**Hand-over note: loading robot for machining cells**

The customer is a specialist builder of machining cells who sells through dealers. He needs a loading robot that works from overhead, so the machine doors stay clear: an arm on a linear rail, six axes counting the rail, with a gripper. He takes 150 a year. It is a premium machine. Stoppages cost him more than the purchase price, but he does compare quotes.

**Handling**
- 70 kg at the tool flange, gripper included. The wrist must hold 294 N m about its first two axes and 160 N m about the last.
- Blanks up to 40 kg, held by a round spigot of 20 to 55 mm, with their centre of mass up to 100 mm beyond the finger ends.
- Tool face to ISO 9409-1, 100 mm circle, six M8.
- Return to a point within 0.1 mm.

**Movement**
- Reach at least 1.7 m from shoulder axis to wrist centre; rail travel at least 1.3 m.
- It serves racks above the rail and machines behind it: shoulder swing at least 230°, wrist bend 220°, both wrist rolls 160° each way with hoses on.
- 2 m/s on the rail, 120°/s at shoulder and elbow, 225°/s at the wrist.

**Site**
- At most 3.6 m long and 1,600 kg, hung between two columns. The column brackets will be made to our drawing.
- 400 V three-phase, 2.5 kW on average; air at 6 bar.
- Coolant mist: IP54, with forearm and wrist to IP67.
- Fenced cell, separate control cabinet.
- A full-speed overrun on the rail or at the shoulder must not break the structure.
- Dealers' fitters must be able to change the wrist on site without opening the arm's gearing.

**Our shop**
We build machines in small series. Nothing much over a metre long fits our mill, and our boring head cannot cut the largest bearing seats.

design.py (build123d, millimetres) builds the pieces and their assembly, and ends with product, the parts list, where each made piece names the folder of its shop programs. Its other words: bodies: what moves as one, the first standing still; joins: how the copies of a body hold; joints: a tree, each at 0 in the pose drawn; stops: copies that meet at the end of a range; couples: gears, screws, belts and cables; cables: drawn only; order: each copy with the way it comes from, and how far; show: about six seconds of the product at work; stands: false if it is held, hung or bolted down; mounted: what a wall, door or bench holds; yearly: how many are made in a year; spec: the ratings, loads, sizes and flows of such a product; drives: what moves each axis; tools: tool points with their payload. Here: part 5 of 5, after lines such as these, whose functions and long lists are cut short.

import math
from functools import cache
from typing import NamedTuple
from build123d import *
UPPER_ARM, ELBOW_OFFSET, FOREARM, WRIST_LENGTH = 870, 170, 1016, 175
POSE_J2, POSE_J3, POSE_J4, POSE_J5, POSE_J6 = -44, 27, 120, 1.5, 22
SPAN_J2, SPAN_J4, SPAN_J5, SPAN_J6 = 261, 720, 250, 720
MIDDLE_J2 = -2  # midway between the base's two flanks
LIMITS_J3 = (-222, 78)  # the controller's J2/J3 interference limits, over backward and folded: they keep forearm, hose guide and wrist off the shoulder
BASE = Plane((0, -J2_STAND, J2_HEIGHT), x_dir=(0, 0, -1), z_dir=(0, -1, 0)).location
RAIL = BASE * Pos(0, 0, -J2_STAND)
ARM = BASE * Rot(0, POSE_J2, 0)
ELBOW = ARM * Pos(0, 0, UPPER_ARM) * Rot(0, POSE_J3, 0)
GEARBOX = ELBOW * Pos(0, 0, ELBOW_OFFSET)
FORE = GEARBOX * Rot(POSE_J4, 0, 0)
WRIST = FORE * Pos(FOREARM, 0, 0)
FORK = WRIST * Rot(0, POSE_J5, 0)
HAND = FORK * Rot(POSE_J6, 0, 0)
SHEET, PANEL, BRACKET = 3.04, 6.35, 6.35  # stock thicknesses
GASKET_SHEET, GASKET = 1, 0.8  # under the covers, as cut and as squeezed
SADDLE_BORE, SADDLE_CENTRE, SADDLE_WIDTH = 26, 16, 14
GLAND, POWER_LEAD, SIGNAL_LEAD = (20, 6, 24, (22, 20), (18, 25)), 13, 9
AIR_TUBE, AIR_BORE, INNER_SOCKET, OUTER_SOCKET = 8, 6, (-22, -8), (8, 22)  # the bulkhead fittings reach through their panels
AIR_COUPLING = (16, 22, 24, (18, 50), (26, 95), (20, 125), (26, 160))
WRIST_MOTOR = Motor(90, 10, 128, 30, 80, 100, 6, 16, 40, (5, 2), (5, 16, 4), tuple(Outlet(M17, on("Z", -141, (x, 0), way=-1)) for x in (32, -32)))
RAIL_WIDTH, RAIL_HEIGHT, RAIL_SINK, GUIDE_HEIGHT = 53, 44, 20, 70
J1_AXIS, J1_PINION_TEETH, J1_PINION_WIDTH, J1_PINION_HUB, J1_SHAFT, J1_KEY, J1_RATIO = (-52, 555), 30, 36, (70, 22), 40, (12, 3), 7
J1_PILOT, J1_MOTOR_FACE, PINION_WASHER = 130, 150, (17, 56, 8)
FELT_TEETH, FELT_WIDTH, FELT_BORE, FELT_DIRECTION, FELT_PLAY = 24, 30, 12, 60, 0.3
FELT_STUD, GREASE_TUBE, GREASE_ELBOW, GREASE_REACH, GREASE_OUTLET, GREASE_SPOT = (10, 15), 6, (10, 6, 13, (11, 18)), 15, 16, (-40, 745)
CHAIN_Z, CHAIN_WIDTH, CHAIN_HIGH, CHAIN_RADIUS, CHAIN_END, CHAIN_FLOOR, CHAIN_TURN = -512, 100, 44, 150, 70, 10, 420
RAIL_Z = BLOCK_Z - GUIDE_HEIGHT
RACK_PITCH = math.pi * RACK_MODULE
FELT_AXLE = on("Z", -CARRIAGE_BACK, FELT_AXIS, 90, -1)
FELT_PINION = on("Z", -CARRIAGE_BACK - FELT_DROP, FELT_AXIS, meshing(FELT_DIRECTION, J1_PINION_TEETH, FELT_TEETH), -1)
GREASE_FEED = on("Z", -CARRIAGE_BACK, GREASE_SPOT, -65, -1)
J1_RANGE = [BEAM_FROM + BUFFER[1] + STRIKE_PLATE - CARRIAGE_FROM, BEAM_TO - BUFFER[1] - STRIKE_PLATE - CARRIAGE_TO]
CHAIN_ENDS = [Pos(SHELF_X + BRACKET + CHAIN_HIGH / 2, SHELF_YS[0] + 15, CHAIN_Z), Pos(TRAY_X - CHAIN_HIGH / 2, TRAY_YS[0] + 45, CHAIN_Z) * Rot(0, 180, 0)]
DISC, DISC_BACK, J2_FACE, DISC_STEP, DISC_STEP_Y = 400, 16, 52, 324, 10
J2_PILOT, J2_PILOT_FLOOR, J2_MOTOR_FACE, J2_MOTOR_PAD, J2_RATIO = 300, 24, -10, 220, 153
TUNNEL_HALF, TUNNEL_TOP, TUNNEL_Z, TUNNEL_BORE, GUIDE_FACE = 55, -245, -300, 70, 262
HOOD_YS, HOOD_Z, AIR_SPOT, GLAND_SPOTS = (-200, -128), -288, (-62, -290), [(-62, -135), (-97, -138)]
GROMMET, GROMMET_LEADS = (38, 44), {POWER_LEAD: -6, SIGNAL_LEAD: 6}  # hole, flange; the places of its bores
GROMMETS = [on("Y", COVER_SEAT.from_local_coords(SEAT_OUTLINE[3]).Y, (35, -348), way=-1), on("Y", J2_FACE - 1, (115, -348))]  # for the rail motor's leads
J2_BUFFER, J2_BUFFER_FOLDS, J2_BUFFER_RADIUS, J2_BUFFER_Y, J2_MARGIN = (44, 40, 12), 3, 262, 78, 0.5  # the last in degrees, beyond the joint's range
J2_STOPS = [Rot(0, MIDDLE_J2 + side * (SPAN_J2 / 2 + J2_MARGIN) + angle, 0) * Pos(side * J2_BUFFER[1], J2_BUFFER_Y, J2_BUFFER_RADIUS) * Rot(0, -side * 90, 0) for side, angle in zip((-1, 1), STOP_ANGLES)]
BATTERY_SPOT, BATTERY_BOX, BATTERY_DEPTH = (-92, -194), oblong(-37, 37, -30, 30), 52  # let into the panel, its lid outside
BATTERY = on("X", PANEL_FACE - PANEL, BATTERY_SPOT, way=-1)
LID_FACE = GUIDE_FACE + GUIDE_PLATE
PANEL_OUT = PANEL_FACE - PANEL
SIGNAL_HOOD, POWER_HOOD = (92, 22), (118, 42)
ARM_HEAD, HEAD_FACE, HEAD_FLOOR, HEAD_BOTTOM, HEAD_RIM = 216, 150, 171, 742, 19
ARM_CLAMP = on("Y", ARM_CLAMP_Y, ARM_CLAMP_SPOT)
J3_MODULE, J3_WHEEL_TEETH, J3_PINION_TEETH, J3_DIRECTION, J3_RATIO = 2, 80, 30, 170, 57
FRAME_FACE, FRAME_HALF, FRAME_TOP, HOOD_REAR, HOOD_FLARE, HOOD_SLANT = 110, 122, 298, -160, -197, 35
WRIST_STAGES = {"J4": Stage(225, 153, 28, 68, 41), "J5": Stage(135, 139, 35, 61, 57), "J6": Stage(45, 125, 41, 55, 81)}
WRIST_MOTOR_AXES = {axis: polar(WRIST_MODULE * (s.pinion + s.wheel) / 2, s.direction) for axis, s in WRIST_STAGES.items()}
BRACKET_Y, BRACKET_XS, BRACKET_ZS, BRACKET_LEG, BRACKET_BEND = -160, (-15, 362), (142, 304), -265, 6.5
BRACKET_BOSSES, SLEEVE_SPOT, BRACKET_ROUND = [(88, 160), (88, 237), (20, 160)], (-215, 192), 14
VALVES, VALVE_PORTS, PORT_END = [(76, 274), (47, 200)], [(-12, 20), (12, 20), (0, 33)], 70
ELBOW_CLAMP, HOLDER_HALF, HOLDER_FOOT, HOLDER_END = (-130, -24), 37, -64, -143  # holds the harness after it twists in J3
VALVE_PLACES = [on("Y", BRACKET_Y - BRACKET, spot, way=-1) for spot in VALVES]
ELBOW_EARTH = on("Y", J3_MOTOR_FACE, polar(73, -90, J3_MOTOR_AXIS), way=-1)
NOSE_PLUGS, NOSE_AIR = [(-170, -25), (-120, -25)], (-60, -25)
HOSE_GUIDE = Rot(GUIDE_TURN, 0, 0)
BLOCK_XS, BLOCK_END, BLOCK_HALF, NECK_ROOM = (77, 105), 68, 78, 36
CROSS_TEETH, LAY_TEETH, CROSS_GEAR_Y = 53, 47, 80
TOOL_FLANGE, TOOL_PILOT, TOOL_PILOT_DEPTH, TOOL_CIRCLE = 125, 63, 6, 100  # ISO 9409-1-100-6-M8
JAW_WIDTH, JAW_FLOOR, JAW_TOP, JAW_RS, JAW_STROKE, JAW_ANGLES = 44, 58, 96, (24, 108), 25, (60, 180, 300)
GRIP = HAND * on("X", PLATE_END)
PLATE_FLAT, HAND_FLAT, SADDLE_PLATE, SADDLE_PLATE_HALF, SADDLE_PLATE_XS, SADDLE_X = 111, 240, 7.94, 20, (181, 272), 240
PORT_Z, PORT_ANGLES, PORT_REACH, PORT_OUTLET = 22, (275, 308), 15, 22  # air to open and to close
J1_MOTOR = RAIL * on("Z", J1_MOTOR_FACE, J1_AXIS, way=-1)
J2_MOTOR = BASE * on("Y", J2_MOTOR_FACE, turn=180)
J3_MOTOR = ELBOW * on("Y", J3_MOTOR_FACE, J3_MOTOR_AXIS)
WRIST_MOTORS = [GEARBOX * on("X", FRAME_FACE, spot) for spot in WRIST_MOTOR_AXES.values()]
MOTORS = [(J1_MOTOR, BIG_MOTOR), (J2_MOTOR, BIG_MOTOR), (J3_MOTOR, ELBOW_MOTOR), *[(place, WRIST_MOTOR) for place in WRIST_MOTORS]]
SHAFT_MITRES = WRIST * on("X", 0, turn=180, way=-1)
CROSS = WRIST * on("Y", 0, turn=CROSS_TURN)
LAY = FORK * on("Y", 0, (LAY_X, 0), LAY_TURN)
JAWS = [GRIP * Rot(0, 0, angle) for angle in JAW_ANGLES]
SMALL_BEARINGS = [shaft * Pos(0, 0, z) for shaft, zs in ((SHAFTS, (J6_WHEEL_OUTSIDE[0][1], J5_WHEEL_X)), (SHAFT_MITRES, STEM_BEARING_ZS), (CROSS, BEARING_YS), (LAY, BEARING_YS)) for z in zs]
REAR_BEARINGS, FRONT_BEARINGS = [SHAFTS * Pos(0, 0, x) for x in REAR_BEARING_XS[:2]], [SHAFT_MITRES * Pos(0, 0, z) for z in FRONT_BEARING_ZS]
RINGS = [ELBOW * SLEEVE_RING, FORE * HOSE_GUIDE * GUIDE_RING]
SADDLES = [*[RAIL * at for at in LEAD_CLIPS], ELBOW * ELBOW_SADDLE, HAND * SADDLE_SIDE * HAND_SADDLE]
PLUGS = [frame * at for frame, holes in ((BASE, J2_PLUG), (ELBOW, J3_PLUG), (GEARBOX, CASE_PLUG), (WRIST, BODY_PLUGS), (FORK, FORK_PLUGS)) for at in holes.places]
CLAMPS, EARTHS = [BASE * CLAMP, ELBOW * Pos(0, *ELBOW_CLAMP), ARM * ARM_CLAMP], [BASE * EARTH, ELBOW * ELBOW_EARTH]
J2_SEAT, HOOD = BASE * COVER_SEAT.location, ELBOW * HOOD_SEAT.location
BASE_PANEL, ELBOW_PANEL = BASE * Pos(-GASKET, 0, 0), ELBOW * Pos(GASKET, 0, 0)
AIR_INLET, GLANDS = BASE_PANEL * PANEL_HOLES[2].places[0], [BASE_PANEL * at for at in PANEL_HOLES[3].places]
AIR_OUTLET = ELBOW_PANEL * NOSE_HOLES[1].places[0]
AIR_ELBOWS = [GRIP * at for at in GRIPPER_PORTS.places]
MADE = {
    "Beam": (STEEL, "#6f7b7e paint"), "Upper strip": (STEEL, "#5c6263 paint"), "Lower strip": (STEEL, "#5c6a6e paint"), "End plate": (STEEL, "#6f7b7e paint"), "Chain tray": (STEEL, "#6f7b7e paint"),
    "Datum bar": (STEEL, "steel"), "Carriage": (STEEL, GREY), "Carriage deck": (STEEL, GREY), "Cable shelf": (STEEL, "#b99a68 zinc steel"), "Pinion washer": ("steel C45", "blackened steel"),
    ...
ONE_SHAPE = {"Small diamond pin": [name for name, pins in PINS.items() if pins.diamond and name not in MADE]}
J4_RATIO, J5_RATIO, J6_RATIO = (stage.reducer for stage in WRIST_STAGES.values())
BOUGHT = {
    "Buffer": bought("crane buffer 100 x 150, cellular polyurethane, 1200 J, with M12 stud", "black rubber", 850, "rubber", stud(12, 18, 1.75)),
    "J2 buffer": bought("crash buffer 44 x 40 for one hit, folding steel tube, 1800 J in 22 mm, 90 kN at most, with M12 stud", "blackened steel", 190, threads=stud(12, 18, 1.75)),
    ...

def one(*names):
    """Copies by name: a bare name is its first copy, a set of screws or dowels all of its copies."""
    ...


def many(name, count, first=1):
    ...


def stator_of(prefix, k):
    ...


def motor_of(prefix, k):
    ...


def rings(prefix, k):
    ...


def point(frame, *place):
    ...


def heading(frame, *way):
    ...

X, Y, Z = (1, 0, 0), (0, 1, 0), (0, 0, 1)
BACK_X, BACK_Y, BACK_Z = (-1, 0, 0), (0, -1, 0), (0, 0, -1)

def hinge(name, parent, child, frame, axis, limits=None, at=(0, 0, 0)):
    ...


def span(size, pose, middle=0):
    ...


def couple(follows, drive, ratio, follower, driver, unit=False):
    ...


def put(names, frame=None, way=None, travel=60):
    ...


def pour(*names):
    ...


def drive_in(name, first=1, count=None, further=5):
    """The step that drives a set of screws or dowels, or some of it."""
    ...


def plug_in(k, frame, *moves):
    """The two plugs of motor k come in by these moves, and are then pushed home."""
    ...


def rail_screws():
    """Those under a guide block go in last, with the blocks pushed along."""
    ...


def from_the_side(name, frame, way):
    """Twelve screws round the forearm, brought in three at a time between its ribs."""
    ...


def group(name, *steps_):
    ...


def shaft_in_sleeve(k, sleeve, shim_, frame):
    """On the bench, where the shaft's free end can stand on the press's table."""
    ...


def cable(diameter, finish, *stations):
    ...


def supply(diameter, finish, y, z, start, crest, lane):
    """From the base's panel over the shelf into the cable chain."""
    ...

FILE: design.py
def energy_chain(z):
    """One half of the chain's width, from the carriage round its bend to the tray."""
    upper, lower = (end.position.X for end in CHAIN_ENDS)
    return cable(CHAIN_HIGH - 2, "black plastic", ("carriage", RAIL * CHAIN_ENDS[0], (0, CHAIN_END, z), Y), ("carriage", RAIL, (upper, CHAIN_TURN - 500, CHAIN_Z + z), Y),
                 ("carriage", RAIL, (upper, CHAIN_TURN, CHAIN_Z + z), Y), ("beam", RAIL, (lower, CHAIN_TURN, CHAIN_Z + z), BACK_Y), ("beam", RAIL * CHAIN_ENDS[1], (0, CHAIN_END, -z), BACK_Y))


def harness(diameter, finish, start, lane, *ends):
    """From the panel through tunnel, guide and upper arm, and through the hollow J3 reducer into the elbow."""
    x, z = lane
    return cable(diameter, finish, ("carriage", BASE_PANEL, start, X), ("carriage", BASE, (x, -20, TUNNEL_Z + z), Y), ("carriage", BASE, (x, GUIDE_FACE - 5, TUNNEL_Z + z), Y),
                 *[("carriage", BASE, (x, LID_FACE + 24 - z, along), Z) for along in (TUNNEL_Z + 70, TUNNEL_Z / 2, -70)], ("carriage", BASE, (x, GUIDE_FACE + 2, -z), BACK_Y),
                 ("upper arm", ARM, (x, 222, -z), BACK_Y), ("upper arm", ARM, (x, 176 - z, 70), Z), ("upper arm", ARM * ARM_CLAMP, (x, 0, 24 - z), BACK_Y),
                 ("upper arm", ARM, (10 + x, 182 - z, 450), Z), ("upper arm", ARM, (x, 200 - z, UPPER_ARM - 80), Z),
                 ("upper arm", ARM, (x, HEAD_FACE + 8, UPPER_ARM - z), BACK_Y), ("elbow", ELBOW, (x, 0, -z), BACK_Y), ("elbow", ELBOW, (x, HOLDER_END, -z), BACK_Y), *[("elbow", ELBOW, *end) for end in ends])


def branch(diameter, lane, ways, end):
    """A lead that leaves its harness behind the clamp in the elbow."""
    x, z = LANES[lane]
    return cable(diameter, "black rubber", ("elbow", ELBOW, (x, HOLDER_END, -z), BACK_Y), *[("elbow", ELBOW, *way) for way in ways], end)


def wrist_motor_lead(k, which, diameter, lane):
    """Up through the passage between the motor rooms, and round into its plug."""
    y, z = WRIST_MOTOR_AXES[f"J{k}"]
    y, z, x, thin = y + WRIST_MOTOR.outlets[which].foot.position.X, z + ELBOW_OFFSET, 10 * (k - 5), 10 * which
    rise = [((x - 24, thin - 180, 36), (-0.3, 0, 1)), ((x - 78, -138 - thin, 104 + x / 2), (-1, 0.8, 0.6))]
    return branch(diameter, lane, [*rise, ((thin - 128, y - 34 + thin, z - 22 * (k > 4)), (0, 1, 0.8 * (k > 4)))], plug_of("elbow", k, which))


def plug_of(body, k, which):
    """The end of a lead, in the power plug (0) or the encoder plug (1) of motor k."""
    place, m = MOTORS[k - 1]
    return body, place * m.outlets[which].tail(), (0, 0, 0), BACK_Z


def rail_motor_lead(gland, diameter):
    """From its socket out through a gland, round the cover, through the base and along the carriage to J1's motor."""
    (y, z), hood, side = GLAND_SPOTS[gland], HOOD_YS[1 - gland], GROMMET_LEADS[diameter]
    lane = 6 + side
    return cable(diameter, "black rubber", ("carriage", BASE_PANEL, (SOCKET_BACK, hood, HOOD_Z + 25), X), ("carriage", BASE, (-112 - lane, (hood + y) / 2, -205), Z),
                 *[("carriage", GLANDS[gland], (0, 0, along), Z) for along in (-20, GLAND[-1][1])], ("carriage", BASE, (-290 + 2 * lane, y - 55, z - 5), (0, -1, -0.1)), ("carriage", BASE, (-190 + lane, -268, -165 - lane), (1, -0.7, -0.4)),
                 ("carriage", BASE, (-75 + lane, -365, -262 - lane), (1, -0.5, -0.6)), ("carriage", BASE, (side, -425 - lane, -335 - lane), (1, 0, -0.3)),
                 *[("carriage", BASE * at, (side, 0, way * along), (0, 0, way)) for at, way, alongs in ((GROMMETS[0], -1, (-20, 30)), (GROMMETS[1], 1, (-40, 25))) for along in alongs],
                 ("carriage", RAIL, (185 + side, 190, 54), (0.4, 1, -0.2)), *[("carriage", at, (side, 0, SADDLE_CENTRE), Y) for at in SADDLES[:3]],
                 ("carriage", RAIL, (45 + side, 672 + 2 * lane, 80), (-1, 0.2, 0.9)), plug_of("carriage", 1, gland))


def through_saddle(body, saddle, way, side=0, up=0):
    return body, saddle, (side, way * SADDLE_WIDTH, SADDLE_CENTRE + up), (0, -way, 0)


LONG_SHAFTS = {"J5": "tube", "J6": "shaft"}
J2_RANGE = span(SPAN_J2, POSE_J2, MIDDLE_J2)
J3_RANGE = [limit - POSE_J3 for limit in LIMITS_J3]
SOCKET_BACK, LUG_MOUTH, EARTH_WIRE = PANEL_OUT + 12, (18, 0, 2.75), "#8fb020 rubber"
LANES = {"J3 and J4": (-7.5, 5), "J5 and J6": (7.5, 5), "signal": (0, -8), "air": (12, -7.5), "earth": (-12, -7)}
SLEEVE, SLEEVE_FINISH = 44, "#1c1c24 fabric"
SLEEVE_MOUTH, SLEEVE_TAIL = ("elbow", ELBOW, (BRACKET_XS[1] - 16, *SLEEVE_SPOT), X), ("hand", SADDLES[4], (0, -40, SADDLE_CENTRE), Y)
SLEEVE_BOW = [((-222, -190, 30), (0.3, -1, -0.7)), ((-175, -380, -105), (1, -0.6, -0.4)), ((0, -380, -115), (1, 0.45, 0)), ((195, -215, -112), (0.55, 1, -0.05))]  # its slack

product = {
    "name": "Six-axis top-loader robot, 70 kg, on its rail",
    "yearly": 150,
    "pieces": {**{name: {"folder": shape.lower().replace(" ", "_"), "material": material, "finish": finish} for shape, (material, finish) in MADE.items() for name in ONE_SHAPE.get(shape, [shape])}, **BOUGHT},
    "bodies": {
        "beam": one("Beam"),
        "carriage": one("Carriage", "Carriage deck", "Deck bed", *many("Block bed", 4), *many("Strike plate", 2), *many("Guide block", 4), "Block screw", "Cable shelf", "Shelf screw", "Chain end-1", "Chain screw", "J1 reducer case", "J1 reducer screw", *stator_of("Big motor", 1), "J1 motor screw", "Base", *many("Foot washer", 6), "Foot screw", "J2 cover",
                        "J2 cover screw", "J2 reducer case", "J2 case screw", *stator_of("Big motor", 2), "J2 motor screw", "Guide plate", "Guide screw", "Harness clamp", *many("Clamp screw", 2), *many("Grommet", 2), "Guide lid", "Lid screw", "Base panel", "Base panel screw", *many("Socket", 2),
                        "Socket screw", "Signal hood", "Power hood", "Air coupling", "Cable gland", "Signal gland", "Battery box", "Battery screw", "Earth lug", "Earth washer", "Earth screw-1", "Grease nipple", "Grease plug", "J2 case O-ring", "J2 motor O-ring",
                        "J2 gasket", "Lid gasket", "Base panel gasket", "Block dowel", "Base dowel", "Base diamond pin", "Felt axle", "Grease elbow", "Grease nipple-4", *many("Saddle", 3), *many("Saddle screw", 6), *many("J2 buffer", 2),
                        *many("Big power plug", 2), *many("Encoder plug", 2)),
        "J1 pinion": one("J1 reducer output", "J1 pinion", "Pinion washer", "J1 pinion screw"),
        "felt pinion": one("Felt pinion"),
        "J1 rotor": one("Big motor rotor-1", "J1 reducer input", "Input screw-1"),
        "J2 rotor": one("Big motor rotor-2", "J2 reducer input", "Input screw-2"),
        "upper arm": one("Upper arm", "J2 reducer carrier", "J2 hub screw", "J3 reducer carrier", "J3 hub screw", "Head cover", "Head cover screw", "Arm hatch", "Hatch screw", "V-ring", "Head gasket", "Hatch gasket",
                         "Harness clamp-3", *many("Clamp screw", 2, 5), "J2 hub dowel", "J3 hub dowel", "J3 liner", "J3 stop block", "Stop block screw"),
        "elbow": one("Elbow housing", "J3 reducer case", "J3 case screw", "J3 tube seal", *stator_of("J3 motor", 1), "J3 motor screw", "Side cover", "Side cover screw", "Hood cover", "Hood screw", "Elbow panel", "Elbow panel screw",
                     *many("Tool plug", 2), "Air outlet", "Valve bracket", "Bracket screw", *many("Valve block", 2), "Valve screw", "Hose ring-1", "Sleeve ring screw", "Motor plate", "Gear case", "Gear case screw", "Case dowel", "Case diamond pin",
                     *[copy for k in (1, 2, 3) for copy in stator_of("Wrist motor", k)], "Wrist motor screw", "J4 reducer case", "J4 case screw", "Shaft bearing outer-1", *many("Grease nipple", 2, 2), *many("Grease plug", 2, 2),
                     "Clamp holder", "Holder screw", "Harness clamp-2", *many("Clamp screw", 2, 3), "Earth lug-2", "Earth washer-2", "Earth screw-2", "Side gasket", "Hood gasket", "Elbow panel gasket",
                     "J3 case O-ring", "J3 motor O-ring", *many("Wrist motor O-ring", 3), "Gear case O-ring", "J4 case O-ring", "Saddle-4", *many("Saddle screw", 2, 7), *many("Power plug", 4), *many("Encoder plug", 4, 3)),
        "J3 input": one("J3 centre gear"),
        "J3 rotor": one("J3 motor rotor", "J3 pinion", "J3 washer", "J3 pinion screw"),
        **{f"{axis} rotor": [f"Wrist motor rotor-{k}", f"{axis} pinion-1", f"End washer-{k}", f"Pinion screw-{k}"] for k, axis in enumerate(WRIST_STAGES, 1)},
        "J4 input": one("J4 reducer input", *many("Rear bearing outer", 2)),
        "forearm": one("Forearm", "J4 reducer carrier", "Forearm adapter", "Adapter screw", "Root screw", "Hose guide", "Hose guide screw", "Hose ring-2", "Guide ring screw", "Tube seal", "Wrist body", "Wrist screw",
                       "Input sleeve", "Quill seal", "Input shim", "Input sleeve screw", *many("Front bearing outer", 2), "J5 reducer carrier", "J5 carrier screw", "Bearing sleeve", "Sleeve shim", "Sleeve screw", "Support bearing inner",
                       *many("Shaft bearing outer", 2, 5), *many("Grease plug", 2, 4), "Circlip-1", "Forearm O-ring", "Tip O-ring", "Root O-ring", "Wrist O-ring-1", "Adapter dowel", "Root dowel", "Wrist dowel", "J5 carrier dowel"),
        "J5 tube": one("J5 tube", *many("J5 spline end", 2), "J5 wheel", "J5 quill", "Tube key", *many("Rear bearing inner", 2), *many("Front bearing inner", 2), *many("Shaft bearing outer", 3, 2), "Circlip-3", "Large mitre gear-1",
                       "Wheel seal", "Nose O-ring", "Stem seal"),
        "J5 input": one("J5 reducer input", "Large mitre gear-2", "Large mitre washer", "Large mitre screw"),
        "J6 shaft": one("J6 shaft", *many("J6 spline end", 2), "J6 wheel", "J6 stem", "Shaft key-1", *many("Shaft bearing inner", 4), "Small mitre gear-1"),
        **{f"{name} shaft": one(f"Wrist shaft-{k}", f"{name.title()} gear", f"Shaft key-{k + 1}", f"Gear key-{k}", *many("Shaft bearing inner", 2, 2 * k + 3), f"Gear spacer-{k}", f"Small mitre gear-{k + 1}",
                                f"End washer-{k + 3}", f"Gear screw-{k}") for k, name in enumerate(("cross", "lay"), 1)},
        "fork": one("Wrist fork", "J5 reducer case", "J5 case screw", "Support bearing outer", "Wrist cover", "Wrist cover screw", "Lay sleeve", "Lay shim", "Lay screw", *many("Shaft bearing outer", 2, 7), "J6 reducer case", "J6 case screw", "J6 case dowel",
                    "Fork seal", "Circlip-2", "Wrist gasket", "Wrist O-ring-2", *many("Grease plug", 2, 6)),
        "J6 input": one("J6 reducer input", "Small mitre gear-4", "Small mitre washer", "Small mitre screw"),
        "hand": one("Tool flange", "J6 reducer carrier", "Flange screw", "Tool dowel", "Gripper plate", "Tool screw", "Gripper body", "Gripper screw", *many("Air elbow", 2), "Flange dowel",
                    "Saddle plate", "Saddle plate screw", "Saddle-5", *many("Saddle screw", 2, 9)),
        **{f"jaw {k}": [f"Gripper jaw-{k}", f"Finger-{k}", *many("Finger screw", 2, 2 * k - 1), f"Finger dowel-{k}", f"Finger diamond pin-{k}"] for k in (1, 2, 3)},
    },
    # Screws are grade 12.9 with threadlocker, and with sealant where a hole goes through to grease or weather; metal faces without an O-ring get flange sealant
    # In or on aluminium they are tightened as grade 8.8: M4 to 2.5, M5 to 5, M6 to 9 and M8 to 22 N m. The bearings of the wrist's trains are open and run in their room's grease
    # The M14 and M20 screws of rails, blocks and base clamp epoxy beds, and are tightened to 160 N m
    "joins": [
        *[[copy, "Beam-1", "weld"] for copy in one("Upper strip", "Lower strip", "Chain tray", *many("End plate", 2))],  # MIG fillets
        ["Datum bar-1", "Upper strip-1", "weld"],  # plug welds
        *[[copy, "Carriage-1", "weld"] for copy in many("Strike plate", 2)],
        *[[*one(bed, host), "glue"] for bed, host in [("Upper bed", "Upper strip"), ("Lower bed", "Lower strip"), ("Deck bed", "Carriage deck"), *[(bed, "Carriage") for bed in ("Deck bed", *many("Block bed", 4))]]],
        ["Support bearing inner-1", "Bearing sleeve-1", "glue"],  # retaining compound
        *[[copy, *one(host), "press"] for guest, host in [
            ("J1 pinion", "J1 reducer output"), ("J3 liner", "J3 reducer carrier"), ("J3 tube seal", "Elbow housing"), ("Grommet-1", "Base"), ("Grommet-2", "Base"), ("Tube seal", "Forearm adapter"), ("Fork seal", "Wrist fork"), ("V-ring", "Upper arm"),
            ("Wheel seal", "J5 wheel"), ("Quill seal", "Input sleeve"), ("Stem seal", "J5 quill"), *[(f"{axis} spline end-{k}", f"{axis} {tube}") for axis, tube in LONG_SHAFTS.items() for k in (1, 2)],
            ("Case dowel", "Gear case"), ("Case diamond pin", "Gear case"), ("Tool dowel", "Tool flange"), ("Rack dowel", "Upper strip"), ("Block dowel", "Carriage"), ("Base dowel", "Carriage"), ("Base diamond pin", "Carriage"),
            ("J2 hub dowel", "Upper arm"), ("J3 hub dowel", "Upper arm"), ("Adapter dowel", "Forearm adapter"), ("Root dowel", "Forearm adapter"), ("Wrist dowel", "Wrist body"),
            ("J5 carrier dowel", "Wrist body"), ("Flange dowel", "Tool flange"), ("J6 case dowel", "Wrist fork"), *[(f"Finger {pin}-{k}", f"Finger-{k}") for pin in ("dowel", "diamond pin") for k in (1, 2, 3)],
            *[(f"{end} bearing inner-{k}", shaft) for end, shaft in (("Rear", "J5 wheel"), ("Front", "J5 quill")) for k in (1, 2)], ("Support bearing outer", "Wrist fork"),
            *[(f"Shaft bearing inner-{2 * n + k}", shaft) for n, shaft in enumerate(("J6 wheel", "J6 stem", *many("Wrist shaft", 2))) for k in (1, 2)],
            ("Large mitre gear-1", "J5 quill"), *zip(many("Small mitre gear", 3), ("J6 stem", *many("Wrist shaft", 2)))] for copy in one(guest)],
    ],
    # J1 and J2 are given as far as their buffers. Safe limits in the amplifier cut the drives 100 mm and 14 degrees before these, and the controller stops 10 mm and 1 degree earlier still.
    # J4 and J6 turn more than once and end where the controller stops them, as do J3 and J5.
    # The sleeve slides in its rings, and its bow is slack for half a turn of J4 and of J6 each way; while this gripper is on
    "joints": [
        {"name": "J1", "type": "slide", "on": "beam", "moves": "carriage", "at": point(RAIL, 0, 0, RAIL_Z + RAIL_HEIGHT / 2), "axis": heading(RAIL, *Y), "range": J1_RANGE},
        hinge("J2", "carriage", "upper arm", BASE, Y, J2_RANGE, (0, J2_FACE, 0)),
        hinge("J3", "upper arm", "elbow", ELBOW, Y, J3_RANGE, (0, 96, 0)),
        hinge("J4", "elbow", "forearm", GEARBOX, X, span(SPAN_J4, POSE_J4), (216, 0, 0)),
        hinge("J5", "forearm", "fork", WRIST, Y, span(SPAN_J5, POSE_J5)),
        hinge("J6", "fork", "hand", FORK, X, span(SPAN_J6, POSE_J6), (133, 0, 0)),
        *[{"name": f"jaw {k}", "type": "slide", "on": "hand", "moves": f"jaw {k}", "at": point(jaw, 60, 0, JAW_FLOOR), "axis": heading(jaw, *X), "range": [0, JAW_STROKE]} for k, jaw in enumerate(JAWS, 1)],
        hinge("J1 pinion", "carriage", "J1 pinion", RAIL, Z, at=(*J1_AXIS, 0)), hinge("J1 rotor", "carriage", "J1 rotor", RAIL, Z, at=(*J1_AXIS, J1_MOTOR_FACE)),
        hinge("felt pinion", "carriage", "felt pinion", RAIL * FELT_PINION, BACK_Z, at=(0, 0, FELT_WIDTH / 2)),
        hinge("J2 rotor", "carriage", "J2 rotor", J2_MOTOR, Z),
        hinge("J3 input", "elbow", "J3 input", ELBOW, Y, at=(0, 61, 0)), hinge("J3 rotor", "elbow", "J3 rotor", J3_MOTOR, Z),
        *[hinge(f"{axis} rotor", "elbow", f"{axis} rotor", place, Z) for axis, place in zip(WRIST_STAGES, WRIST_MOTORS)],
        hinge("J4 input", "elbow", "J4 input", GEARBOX, X, at=(175, 0, 0)),
        hinge("J5 tube", "forearm", "J5 tube", FRONT_BEARINGS[0], BACK_Z), hinge("J5 input", "forearm", "J5 input", WRIST, Y, at=(0, -52, 0)),
        hinge("J6 shaft", "elbow", "J6 shaft", SMALL_BEARINGS[0], Z), hinge("cross shaft", "forearm", "cross shaft", SMALL_BEARINGS[4], Z),
        hinge("lay shaft", "fork", "lay shaft", SMALL_BEARINGS[6], Z), hinge("J6 input", "fork", "J6 input", FORK, X, at=(BLOCK_XS[1], 0, 0)),
    ],
    "stops": [{"joint": "J1", "at": J1_RANGE[0], "between": ["Strike plate-1", "Buffer-1"]}, {"joint": "J1", "at": J1_RANGE[1], "between": ["Strike plate-2", "Buffer-3"]},
              *[{"joint": "J2", "at": at, "between": ["Upper arm-1", f"J2 buffer-{k}"]} for k, at in enumerate(span(SPAN_J2 + 2 * J2_MARGIN, POSE_J2, MIDDLE_J2), 1)],
              *[{"joint": f"jaw {k}", "at": at, "between": [f"Gripper jaw-{k}", "Gripper body-1"]} for k in (1, 2, 3) for at in (0, JAW_STROKE)]],
    # The wrist's shafts are nested: the J5 motor also turns with J4, and the J6 motor with J4 and J5, by sums that the controller works out. Each couple gives its own axis's share only
    "couples": [
        couple("J1 pinion", "J1", 360 / (RACK_PITCH * J1_PINION_TEETH), "J1 pinion", "Rack"), couple("J1 rotor", "J1 pinion", J1_RATIO, "J1 reducer input", "J1 reducer output", True),
        couple("felt pinion", "J1 pinion", -J1_PINION_TEETH / FELT_TEETH, "Felt pinion", "J1 pinion"),
        couple("J2 rotor", "J2", J2_RATIO, "J2 reducer input", "J2 reducer carrier", True),
        couple("J3 input", "J3", J3_RATIO, "J3 centre gear", "J3 reducer carrier", True), couple("J3 rotor", "J3 input", -J3_WHEEL_TEETH / J3_PINION_TEETH, "J3 pinion", "J3 centre gear"),
        couple("J4 input", "J4", -J4_RATIO, "J4 reducer input", "J4 reducer carrier", True),
        couple("J5 input", "J5", J5_RATIO, "J5 reducer input", "J5 reducer case", True), couple("J5 tube", "J5 input", -1, "Large mitre gear-1", "Large mitre gear-2"),
        couple("J6 input", "J6", -J6_RATIO, "J6 reducer input", "J6 reducer carrier", True), couple("lay shaft", "J6 input", -1, "Small mitre gear-3", "Small mitre gear-4"),
        couple("cross shaft", "lay shaft", -LAY_TEETH / CROSS_TEETH, "Cross gear", "Lay gear"), couple("J6 shaft", "cross shaft", 1, "Small mitre gear-1", "Small mitre gear-2"),
        *[couple(f"{axis} rotor", shaft, -s.wheel / s.pinion, f"{axis} pinion", wheel)
          for (axis, s), shaft, wheel in zip(WRIST_STAGES.items(), ("J4 input", "J5 tube", "J6 shaft"), ("J4 reducer input", "J5 wheel", "J6 wheel"))],
    ],
    # Rated: no more than the motor's stall torque x ratio x 0.85 (0.8 through the wrist's trains), nor than the reducer's rating. One piston moves all three jaws, each listed with its third
    "drives": [
        {"joint": "J1", "by": ["Big motor housing-1", "Big motor rotor-1"], "rated": 3900, "peak": 9500, "speed": 2000, "brake": True},
        {"joint": "J2", "by": ["Big motor housing-2", "Big motor rotor-2"], "rated": 3900, "peak": 9500, "speed": 120, "brake": True},
        {"joint": "J3", "by": ["J3 motor housing-1", "J3 motor rotor-1"], "rated": 1550, "peak": 3900, "speed": 120, "brake": True},
        {"joint": "J4", "by": ["Wrist motor housing-1", "Wrist motor rotor-1"], "rated": 325, "peak": 900, "speed": 225, "brake": True},
        {"joint": "J5", "by": ["Wrist motor housing-2", "Wrist motor rotor-2"], "rated": 325, "peak": 900, "speed": 225, "brake": True, "with": "J4"},
        {"joint": "J6", "by": ["Wrist motor housing-3", "Wrist motor rotor-3"], "rated": 250, "peak": 600, "speed": 225, "brake": True, "with": "J5"},
        *[{"joint": f"jaw {k}", "by": ["Gripper body-1", f"Gripper jaw-{k}"], "rated": 3000, "peak": 3000, "speed": 50} for k in (1, 2, 3)],
    ],
    "tools": [{"on": "Tool flange-1", "at": point(HAND, WRIST_LENGTH, 0, 0), "payload_kg": 70}],
    # The robot works in a fenced cell: its joints and its rack have no guards of their own, and the controller keeps forearm and gripper off base, carriage and beam.
    # The cabinet (left out) holds the breaker, the fuses, the six-axis amplifier and the two-channel stop circuit, which cuts motor power and drops the brakes. It also trips on motor overload, and when J1 or J2 passes a safe limit. A hold-to-run button for each brake is on the cabinet, outside the fence.
    # Motor rail: amplifier, 400 V three-phase; 15 A, peak 40, for J1 and J2 (2.5 mm2); 8 A, peak 20, for J3 (1.5 mm2); 4 A, peak 10, for J4 to J6 (0.75 mm2).
    # The power hood takes these 18 phases in two modules of 3 x 40 A and two of 8 x 16 A; two power harnesses of 12 cores go up the arm, each for two motors with their brakes.
    # Earth: power hood, green and yellow leads to the lugs in base and elbow, and one core to each motor's case; the site earths the beam.
    # Brake rail: amplifier, 24 V 4 A, one pair a motor, through the signal hood (four modules of 17 poles) and on in the motors' cables.
    # Encoder rail: 5 V 2 A with serial lines; signal hood, signal harness; battery box, 6 V, holds the counts.
    # Tool rail: 24 V 1 A with eight inputs and eight outputs; signal harness, tool plugs, yellow leads to the valves and the sleeve. Air: 6 bar; coupling, elbow outlet, both valve blocks, two tubes in the sleeve, gripper.
    # From the clamp in the arm to that in the elbow 0.92 m of the harness is free. It is laid straight with the arm stretched, so J3 twists it by 175 degrees a metre at most; the cables are rated for 360.
    "cables": [
        supply(20, "black rubber", HOOD_YS[1], HOOD_Z, PANEL_OUT - sum(POWER_HOOD), (-452, -235), 0), supply(13, "black rubber", HOOD_YS[0], HOOD_Z, PANEL_OUT - sum(SIGNAL_HOOD), (-412, -262), 20),

        supply(19, "#2f4f9e rubber", *AIR_SPOT, PANEL_OUT - AIR_COUPLING[-1][1], (-505, -176), -22),
        *[energy_chain(z) for z in (-CHAIN_HIGH / 2, CHAIN_HIGH / 2)],
        cable(GREASE_TUBE, "#d8d4c4 plastic", *[("carriage", RAIL * at, (GREASE_OUTLET, 0, GREASE_REACH), way) for at, way in ((GREASE_FEED, X), (FELT_AXLE, BACK_X))]),
        rail_motor_lead(0, POWER_LEAD), rail_motor_lead(1, SIGNAL_LEAD),
        *[cable(d, "black rubber", ("carriage", BASE_PANEL, (SOCKET_BACK, HOOD_YS[1 - which], HOOD_Z - 20), X), ("carriage", BASE, *way), ("carriage", BASE, bend, Z), plug_of("carriage", 2, which))
          for which, (d, way, bend) in enumerate(((POWER_LEAD, ((-60, -95, -262), (1, 0.6, 0.8)), (0, -44, -156)), (7, ((-40, -160, -285), (1, 0.8, 0.7)), (0, -105, -185))))],
        cable(4, "black rubber", ("carriage", BASE_PANEL * BATTERY, (0, 0, -BATTERY_DEPTH), BACK_Z), ("carriage", BASE, (-130, -160, -265), (0, -1, -1)), ("carriage", BASE_PANEL, (SOCKET_BACK, HOOD_YS[0], HOOD_Z + 10), BACK_X)),
        cable(5, EARTH_WIRE, ("carriage", BASE_PANEL, (SOCKET_BACK, HOOD_YS[1] + 11, HOOD_Z - 10), X), ("carriage", BASE, (-40, -50, -235), (0.5, 0.5, 1)), ("carriage", EARTHS[0], LUG_MOUTH, BACK_X)),
        harness(5, EARTH_WIRE, (SOCKET_BACK, HOOD_YS[1] - 11, HOOD_Z - 10), LANES["earth"], ((-30, -168, -20), (-0.5, 0, -1)), ((-48, -130, -48), Y), ((-52, -45, -56), (-0.4, 1, 0)), (point(ELBOW_EARTH, *LUG_MOUTH), BACK_X)),
        *[harness(POWER_LEAD, "black rubber", (SOCKET_BACK, HOOD_YS[1], HOOD_Z + z), LANES[motors]) for motors, z in (("J3 and J4", 10), ("J5 and J6", -5))],
        harness(13, "black rubber", (SOCKET_BACK, HOOD_YS[0], HOOD_Z), LANES["signal"]),
        harness(AIR_TUBE, "#2f4f9e rubber", (PANEL_OUT - INNER_SOCKET[1], *AIR_SPOT), LANES["air"], ((37, -170, 6), X), ((60, -140, -12), Y), ((60, -95, -25), Y),
                *[((FRAME_FACE + GASKET + PANEL + along, *NOSE_AIR), X) for along in INNER_SOCKET]),
        branch(11, "J3 and J4", [], plug_of("elbow", 3, 0)), branch(5, "signal", [((-8, -190, 42), (-0.2, -0.3, 1))], plug_of("elbow", 3, 1)),
        *[wrist_motor_lead(k, *lead) for k in (4, 5, 6) for lead in ((0, 9, "J3 and J4" if k == 4 else "J5 and J6"), (1, 5, "signal"))],
        *[branch(6, "signal", ways, ("elbow", ELBOW_PANEL, (FRAME_FACE, *spot), X)) for spot, ways in zip(NOSE_PLUGS, ([], [((32, -172, -8), (1, 0, -0.4))]))],
        cable(9, "#f2d23c rubber", ("elbow", ELBOW_PANEL, (FRAME_FACE + PANEL + 58, *NOSE_PLUGS[0]), X), ("elbow", ELBOW, (255, -190, -52), X), ("elbow", ELBOW, (346, -190, 45), Z), ("elbow", ELBOW, (290, -195, 92), BACK_X),
              ("elbow", ELBOW, (112, -205, 54), BACK_X), ("elbow", ELBOW, (36, -200, VALVES[1][1] - 24), Z)),
        cable(9, "#f2d23c rubber", ("elbow", ELBOW_PANEL, (FRAME_FACE + PANEL + 58, *NOSE_PLUGS[1]), X), ("elbow", ELBOW, (208, -175, 60), (0.1, -0.4, 1)), through_saddle("elbow", SADDLES[3], 1, 0, 8)),
        cable(8, "#9aa0a8 rubber", *[("elbow", AIR_OUTLET, (0, 0, along), Z) for along in OUTER_SOCKET], ("elbow", ELBOW, (200, -120, 20), (0, -1, 0.6)), ("elbow", ELBOW, (170, -190, 140), (-0.5, 0, 1)), ("elbow", ELBOW * VALVE_PLACES[1], (PORT_END, *VALVE_PORTS[0]), BACK_X)),
        cable(8, "#9aa0a8 rubber", ("elbow", ELBOW * VALVE_PLACES[1], (PORT_END, *VALVE_PORTS[1]), X), ("elbow", ELBOW, (180, -215, 232), Z), ("elbow", ELBOW * VALVE_PLACES[0], (PORT_END, *VALVE_PORTS[2]), BACK_X)),
        cable(6, "#f2d23c rubber", ("elbow", ELBOW, (36, -200, VALVES[1][1] + 24), Z), ("elbow", ELBOW, (36, -200, VALVES[0][1] - 24), Z)),
        *[cable(10, "#2a3a94 rubber", ("elbow", ELBOW * VALVE_PLACES[0], (PORT_END, y, z), X), through_saddle("elbow", SADDLES[3], 1, y / 2, -2)) for y, z in VALVE_PORTS[:2]],
        cable(SADDLE_BORE, SLEEVE_FINISH, through_saddle("elbow", SADDLES[3], 1), ("elbow", SADDLES[3], (0, -SADDLE_WIDTH / 2, SADDLE_CENTRE), BACK_Y), SLEEVE_MOUTH),
        cable(SLEEVE, SLEEVE_FINISH, SLEEVE_MOUTH, ("elbow", ELBOW, (BRACKET_XS[1] + 30, *SLEEVE_SPOT), X), *[("forearm", RINGS[1], (0, 0, along), Z) for along in (-20, 25)],
              *[("fork" if k > 1 else "forearm", WRIST, *station) for k, station in enumerate(SLEEVE_BOW)], SLEEVE_TAIL),
        cable(SADDLE_BORE, SLEEVE_FINISH, SLEEVE_TAIL, *[("hand", SADDLES[4], (0, along, SADDLE_CENTRE), Y) for along in (-SADDLE_WIDTH / 2, SADDLE_WIDTH / 2)]),
        *[cable(10, "#2a3a94 rubber", ("hand", SADDLES[4], (side, SADDLE_WIDTH / 2, SADDLE_CENTRE + 2), Y), *over, ("hand", at, (PORT_OUTLET, 0, PORT_REACH), BACK_X))
          for side, over, at in zip((5.5, -5.5), ([], [("hand", AIR_ELBOWS[0], (4, -10, 31), (-1, 0.25, -0.25))]), AIR_ELBOWS)],
        cable(4, "black rubber", ("hand", SADDLES[4], (0, SADDLE_WIDTH / 2, SADDLE_CENTRE - 7), Y), ("hand", GRIP * Rot(0, 0, HAND_FLAT), (94, 41, 44), BACK_X)),
    ],
    "order": [
        put("Beam"), put("Upper strip", RAIL, Z), put("Datum bar", RAIL, Z), put("Lower strip", RAIL, Z), put("Chain tray", RAIL, BACK_Z), put("End plate-1", RAIL, BACK_Y), put("End plate-2", RAIL, Y),
        pour("Upper bed", "Lower bed"), put(many("Buffer", 2), RAIL, Y), put(many("Buffer", 2, 3), RAIL, BACK_Y),
        put("Rack", RAIL, Z), drive_in("Rack screw"), drive_in("Rack dowel"),
        put(["Guide rail-1", *many("Guide block", 2)], RAIL, Z, 120), put(["Guide rail-2", *many("Guide block", 2, 3)], RAIL, Z, 120), *rail_screws(),
        group("carriage", put("Carriage"), put("Strike plate-1", RAIL, BACK_Y), put("Strike plate-2", RAIL, Y), pour("Deck bed"), put("Carriage deck", RAIL, Z), pour(*many("Block bed", 4)),
              drive_in("Block dowel"), drive_in("Base dowel"), drive_in("Base diamond pin"),
              put(["Felt axle", "Felt pinion"], RAIL, BACK_Z, 20), put("Grease elbow", RAIL, BACK_Z, 20), put("Grease nipple-4", RAIL, Z, 20), put(many("Saddle", 3), RAIL, Z), drive_in("Saddle screw", 1, 6)),
        put("@carriage", RAIL, Z, 90), drive_in("Block screw"),
        group("rail drive", put(["J1 reducer case", "J1 reducer output"]), put("J1 pinion", RAIL, BACK_Z, 70), put("Pinion washer", RAIL, BACK_Z), drive_in("J1 pinion screw")),
        *[group(f"J{k} motor", put(motor_of("Big motor", k)), put(f"J{k} reducer input", place, Z, 70), drive_in("Input screw", k, 1, 45)) for k, place in enumerate((J1_MOTOR, J2_MOTOR), 1)],
        put("@rail drive", RAIL, Z, 140), drive_in("J1 reducer screw"), put("@J1 motor", RAIL, Z, 130), drive_in("J1 motor screw"), *plug_in(1, RAIL, (0, 60, 0)),
        put("Chain end-2", RAIL, BACK_X), drive_in("Tray screw"), put("Cable shelf", RAIL, BACK_X), drive_in("Shelf screw"), put("Chain end-1", RAIL, X), drive_in("Chain screw"),
        put("Base", RAIL, Z), put(many("Foot washer", 6), RAIL, Z, 10), drive_in("Foot screw"), put(["Grease nipple-1", "Grease plug-1"], BASE, BACK_Y, 20),
        put("Grommet-1", BASE, BACK_Y, 30), put("Grommet-2", BASE, Y, 30), *[put(f"J2 buffer-{k}", BASE * at, Z, 20) for k, at in enumerate(J2_STOPS, 1)],
        group("J2 reducer", put(["J2 reducer case", "J2 reducer carrier"]), put("J2 case O-ring", BASE, BACK_Y, 35)), put("@J2 reducer", BASE, Y), drive_in("J2 case screw", further=220),
        put("Earth lug", BASE, BACK_Y, 400), put("Earth washer", BASE, BACK_Y, 400), drive_in("Earth screw", 1, 1, 400), put("J2 motor O-ring", BASE, BACK_Y, 400), put("@J2 motor", BASE, BACK_Y, 400), drive_in("J2 motor screw"),
        *plug_in(2, BASE, (0, 0, -60), (0, -350, 0)),
        group("arm", put("Upper arm"), drive_in("J2 hub dowel"), drive_in("J3 hub dowel")),
        put("@arm", BASE, Y), drive_in("J2 hub screw", further=160), put("V-ring", BASE, Y, 20), put("Guide plate", BASE, Y), drive_in("Guide screw"), put("Harness clamp", BASE, Y), drive_in("Clamp screw", 1, 2),
        put("Harness clamp-3", ARM, Y, 120), drive_in("Clamp screw", 5, 2, 110), put("J3 stop block", ARM, BACK_Y, 20), drive_in("Stop block screw"),
        group("wrist drive",
              group("stem", put("J6 stem"), put(rings("Shaft bearing", 3), FORE, X), put(rings("Shaft bearing", 4), FORE, BACK_X)),
              group("input", put("J5 quill"), put(rings("Front bearing", 2), FORE, X, 70), put("Input sleeve", FORE, X, 140), put(rings("Front bearing", 1), FORE, X, 35), put("@stem", FORE, BACK_X, 150), put("Circlip-3", FORE, BACK_X, 70),
                    put("Stem seal", FORE, BACK_X, 70), put("Quill seal", FORE, BACK_X, 70),
                    put("Tube key", SHAFT_MITRES, X, 10), put("Shaft key-1", SHAFT_MITRES, X, 10), put("Large mitre gear-1", FORE, X, 40), put("Small mitre gear-1", FORE, X, 20), put("Input shim", FORE, X, 145)),
              group("cross shaft", *shaft_in_sleeve(1, "Bearing sleeve", "Sleeve shim", CROSS)), group("lay shaft", *shaft_in_sleeve(2, "Lay sleeve", "Lay shim", LAY)),
              group("J5 reducer", put(["J5 reducer case", "J5 reducer carrier", "J5 reducer input"]), put("Large mitre gear-2", WRIST, Y, 30), put("Large mitre washer", WRIST, Y, 15), drive_in("Large mitre screw"),
                    put("Wrist O-ring-1", WRIST, Y, 40)),
              group("J6 reducer", put(["J6 reducer case", "J6 reducer carrier", "J6 reducer input"]), put("Small mitre gear-4", FORK, BACK_X, 20), put("Small mitre washer", FORK, BACK_X, 15), drive_in("Small mitre screw"),
                    put("Wrist O-ring-2", FORK, BACK_X, 30)),
              group("flange", put("Tool flange"), drive_in("Flange dowel"), drive_in("Tool dowel")),
              group("J4 reducer", put(["J4 reducer case", "J4 reducer carrier", "J4 reducer input"]), put("Forearm O-ring", FORE, X, 10), put("J4 case O-ring", FORE, BACK_X, 45)),
              group("adapter", put("Forearm adapter"), put("Tube seal", FORE, BACK_X, 20), put("Root O-ring", FORE, X, 10), drive_in("Root dowel"), drive_in("Adapter dowel")),
              group("gear case", put("Gear case"), drive_in("Case dowel"), drive_in("Case diamond pin"), put("Gear case O-ring", FORE, BACK_X, 10), put("Grease nipple-3", GEARBOX, Z, 20), put("Grease plug-3", GEARBOX, BACK_Z, 20),
                    put("@J4 reducer", FORE, X), drive_in("J4 case screw", further=35), put("@adapter", FORE, X), drive_in("Adapter screw")),
              group("J5 wheel", put("J5 wheel"), *[put(rings("Rear bearing", k), FORE, X, 60) for k in (1, 2)], put("Wheel seal", FORE, BACK_X, 20), put("Nose O-ring", FORE, X, 10)),
              group("J6 wheel", put("J6 wheel"), put(rings("Shaft bearing", 1), FORE, BACK_X, 15), put(rings("Shaft bearing", 2), FORE, X, 45)),
              *[group(f"{axis} motor", put(motor_of("Wrist motor", k)), put(f"Wrist motor O-ring-{k}", FORE, X), put(f"{axis} pinion", FORE, X), put(f"End washer-{k}", FORE, X, 20), drive_in("Pinion screw", k, 1, 15))
                for k, axis in enumerate(WRIST_STAGES, 1)],
              group("motor plate", put("Motor plate"), *[put(f"@{axis} motor", FORE, BACK_X, 70) for axis in WRIST_STAGES], drive_in("Wrist motor screw", further=150)),
              group("fork", put("Wrist fork"), drive_in("J6 case dowel"), put("Fork seal", WRIST, Y, 70), put(rings("Support bearing", 1), WRIST, Y, 70), put("Grease plug-6", FORK, Z, 12), put("Grease plug-7", FORK, BACK_Z, 12)),
              group("forearm", put("Forearm"), put("Tip O-ring", FORE, X, 10)),
              *[group(f"{axis} {tube}", put(f"{axis} {tube}"), put(f"{axis} spline end-1", FORE, BACK_X, 30), put(f"{axis} spline end-2", FORE, X, 30)) for axis, tube in LONG_SHAFTS.items()],
              put("Wrist body"), *[put(f"Grease plug-{k}", PLUGS[k - 1], Z, 12) for k in (4, 5)], drive_in("Wrist dowel"), put("@input", FORE, BACK_X, 160), drive_in("Input sleeve screw"),
              put("@fork", FORK, X, 200), drive_in("J5 carrier dowel"), put("@J5 reducer", WRIST, BACK_Y, 70), drive_in("J5 carrier screw"),
              put("@cross shaft", WRIST, Y, 100), drive_in("Sleeve screw"), drive_in("J5 case screw"), put("@lay shaft", WRIST, Y, 100), drive_in("Lay screw", further=20),
              put("Cross gear", WRIST, Y, 30), put("Lay gear", WRIST, Y, 30), put(many("End washer", 2, 4), WRIST, Y, 15), drive_in("Gear screw"),
              put("Wrist gasket", WRIST, Y, 10), put("Wrist cover", WRIST, Y, 20), drive_in("Wrist cover screw"),
              put("@J6 reducer", FORK, X), drive_in("J6 case screw"), put("@flange", FORK, X, 20), drive_in("Flange screw"),
              put("@J6 shaft", FORE, BACK_X, 80), put("@J5 tube", FORE, BACK_X, 770), put("@forearm", FORE, BACK_X, 720), *from_the_side("Wrist screw", FORE, -1),
              put("@gear case", FORE, BACK_X, 160), *from_the_side("Root screw", FORE, 1),
              put("@J5 wheel", FORE, BACK_X, 95), put("@J6 wheel", FORE, BACK_X, 70), put("@motor plate", FORE, BACK_X)),
        group("elbow", group("J3 motor", put(motor_of("J3 motor", 1)), put("J3 pinion", ELBOW, Y, 40), put("J3 washer", ELBOW, Y, 20), drive_in("J3 pinion screw")), put("Elbow housing"), put("J3 tube seal", ELBOW, Y, 80), put("Grease nipple-2", ELBOW, BACK_Z, 20), put("Grease plug-2", ELBOW, X, 20),
              group("J3 reducer", put(["J3 reducer case", "J3 reducer carrier", "J3 centre gear"]), put("J3 case O-ring", ELBOW, BACK_Y, 80), put("J3 liner", ELBOW, Y, 170)),
              put("@J3 reducer", ELBOW, Y, 90), drive_in("J3 case screw"),
              put("Earth lug-2", ELBOW, BACK_Y, 230), put("Earth washer-2", ELBOW, BACK_Y, 230), drive_in("Earth screw", 2, 1, 230), put("J3 motor O-ring", ELBOW, BACK_Y, 270), put("@J3 motor", ELBOW, BACK_Y, 270), drive_in("J3 motor screw"),
              group("clamp", put("Clamp holder"), put("Harness clamp-2", ELBOW, Z), drive_in("Clamp screw", 3, 2)), put("@clamp", ELBOW, BACK_Y, 230), drive_in("Holder screw")),
        put("@elbow", ELBOW, BACK_Y), drive_in("J3 hub screw"), put("@wrist drive", ELBOW, X, 200), drive_in("Gear case screw"),
        *plug_in(3, ELBOW, (0, -80, 0)), *[step for k in (4, 5, 6) for step in plug_in(k, ELBOW, (0, 0, 220))],
        group("base panel", put("Base panel"), put(["Socket-1", "Signal hood"], BASE, BACK_X), put(["Socket-2", "Power hood"], BASE, BACK_X), drive_in("Socket screw"), put("Battery box", BASE, BACK_X), drive_in("Battery screw"),
              put(["Air coupling", "Cable gland", "Signal gland"], BASE, BACK_X, 30)),
        put("Base panel gasket", BASE, BACK_X, 10), put("@base panel", BASE, BACK_X, 80), drive_in("Base panel screw"), put("J2 gasket", J2_SEAT, Z, 250), put("J2 cover", J2_SEAT, Z, 250), drive_in("J2 cover screw"),
        put("Lid gasket", BASE, Y), put("Guide lid", BASE, Y), drive_in("Lid screw"),
        put(["Head gasket", "Hatch gasket"], ARM, Y, 20), put(["Head cover", "Arm hatch"], ARM, Y, 20), drive_in("Head cover screw"), drive_in("Hatch screw"),
        put("Elbow panel gasket", ELBOW, X), put("Elbow panel", ELBOW, X), drive_in("Elbow panel screw"), put([*many("Tool plug", 2), "Air outlet"], ELBOW, X, 30),
        put("Side gasket", ELBOW, BACK_Y, 20), put("Side cover", ELBOW, BACK_Y, 20), drive_in("Side cover screw"), put("Hood gasket", HOOD, Z, 130), put("Hood cover", HOOD, Z, 130), drive_in("Hood screw"),
        put("Valve bracket", ELBOW, BACK_Y), drive_in("Bracket screw"), put(many("Valve block", 2), ELBOW, BACK_Y), drive_in("Valve screw"), put("Hose ring-1", ELBOW, X, 20), drive_in("Sleeve ring screw"),
        put("Saddle-4", SADDLES[3], Z), drive_in("Saddle screw", 7, 2), put("Hose guide", FORE * HOSE_GUIDE, Z), drive_in("Hose guide screw"), put("Hose ring-2", FORE, X, 20), drive_in("Guide ring screw"),
        put("Gripper plate", HAND, X), drive_in("Tool screw"), put(["Gripper body", *many("Gripper jaw", 3)], HAND, X), drive_in("Gripper screw"),
        *[group(f"finger {k}", put(f"Finger-{k}"), drive_in("Finger dowel", k, 1), drive_in("Finger diamond pin", k, 1)) for k in (1, 2, 3)],
        *[put(f"@finger {k}", HAND, X) for k in (1, 2, 3)], drive_in("Finger screw"),
        put("Saddle plate", SADDLES[4], Z), drive_in("Saddle plate screw"), put("Saddle-5", SADDLES[4], Z), drive_in("Saddle screw", 9, 2),
        *[put(f"Air elbow-{k}", at, Z, 30) for k, at in enumerate(AIR_ELBOWS, 1)],
    ],
    "show": [
        {"move": {"J2": -14, "J3": -22, "J5": 35, **{f"jaw {k}": JAW_STROKE for k in (1, 2, 3)}}, "seconds": 1},
        {"move": {"J1": 1250, "J4": -120, "J6": 90}, "seconds": 1.5},
        {"move": {"J2": 30, "J3": -75, "J5": 60}, "seconds": 1},
        {"move": {f"jaw {k}": 0 for k in (1, 2, 3)}, "seconds": 0.5},
        {"move": {"J2": -14, "J3": -22, "J5": 35, "J6": -90}, "seconds": 1},
        {"move": {"J1": 0, "J4": 0, "J6": 0}, "seconds": 1.5},
        {"move": {"J2": 0, "J3": 0, "J5": 0}, "seconds": 1},
    ],
    "stands": False,
    "mounted": ["End plate-1", "End plate-2"],
    # Forearm and wrist, closed by O-rings and lip seals, are meant for IP67; the one number is that of the rest
    "spec": {"grams": 1410000, "volts": 400, "watts": 2500, "ip": 54, "mates": [["Tool flange-1", f"PCD {TOOL_CIRCLE}"]],
             "flows": [{"of": "air", "bar": 6, "in": point(at, 0, 0, start), "out": point(at, 0, 0, end), "bore": AIR_BORE - 1}
                       for at, start, end in ((AIR_INLET, AIR_COUPLING[-1][1] - 2, INNER_SOCKET[0] + 2), (AIR_OUTLET, INNER_SOCKET[0] + 2, OUTER_SOCKET[1] - 2))],
             "loads": [{"on": "Tool flange-1", "newtons": 700, "way": [0, 0, -1], "at": point(HAND, WRIST_LENGTH, 0, 0)},
                       *[{"joint": joint, "newton_metres": moment} for joint, moment in (("J4", 294), ("J5", 294), ("J6", 160))]]},
}
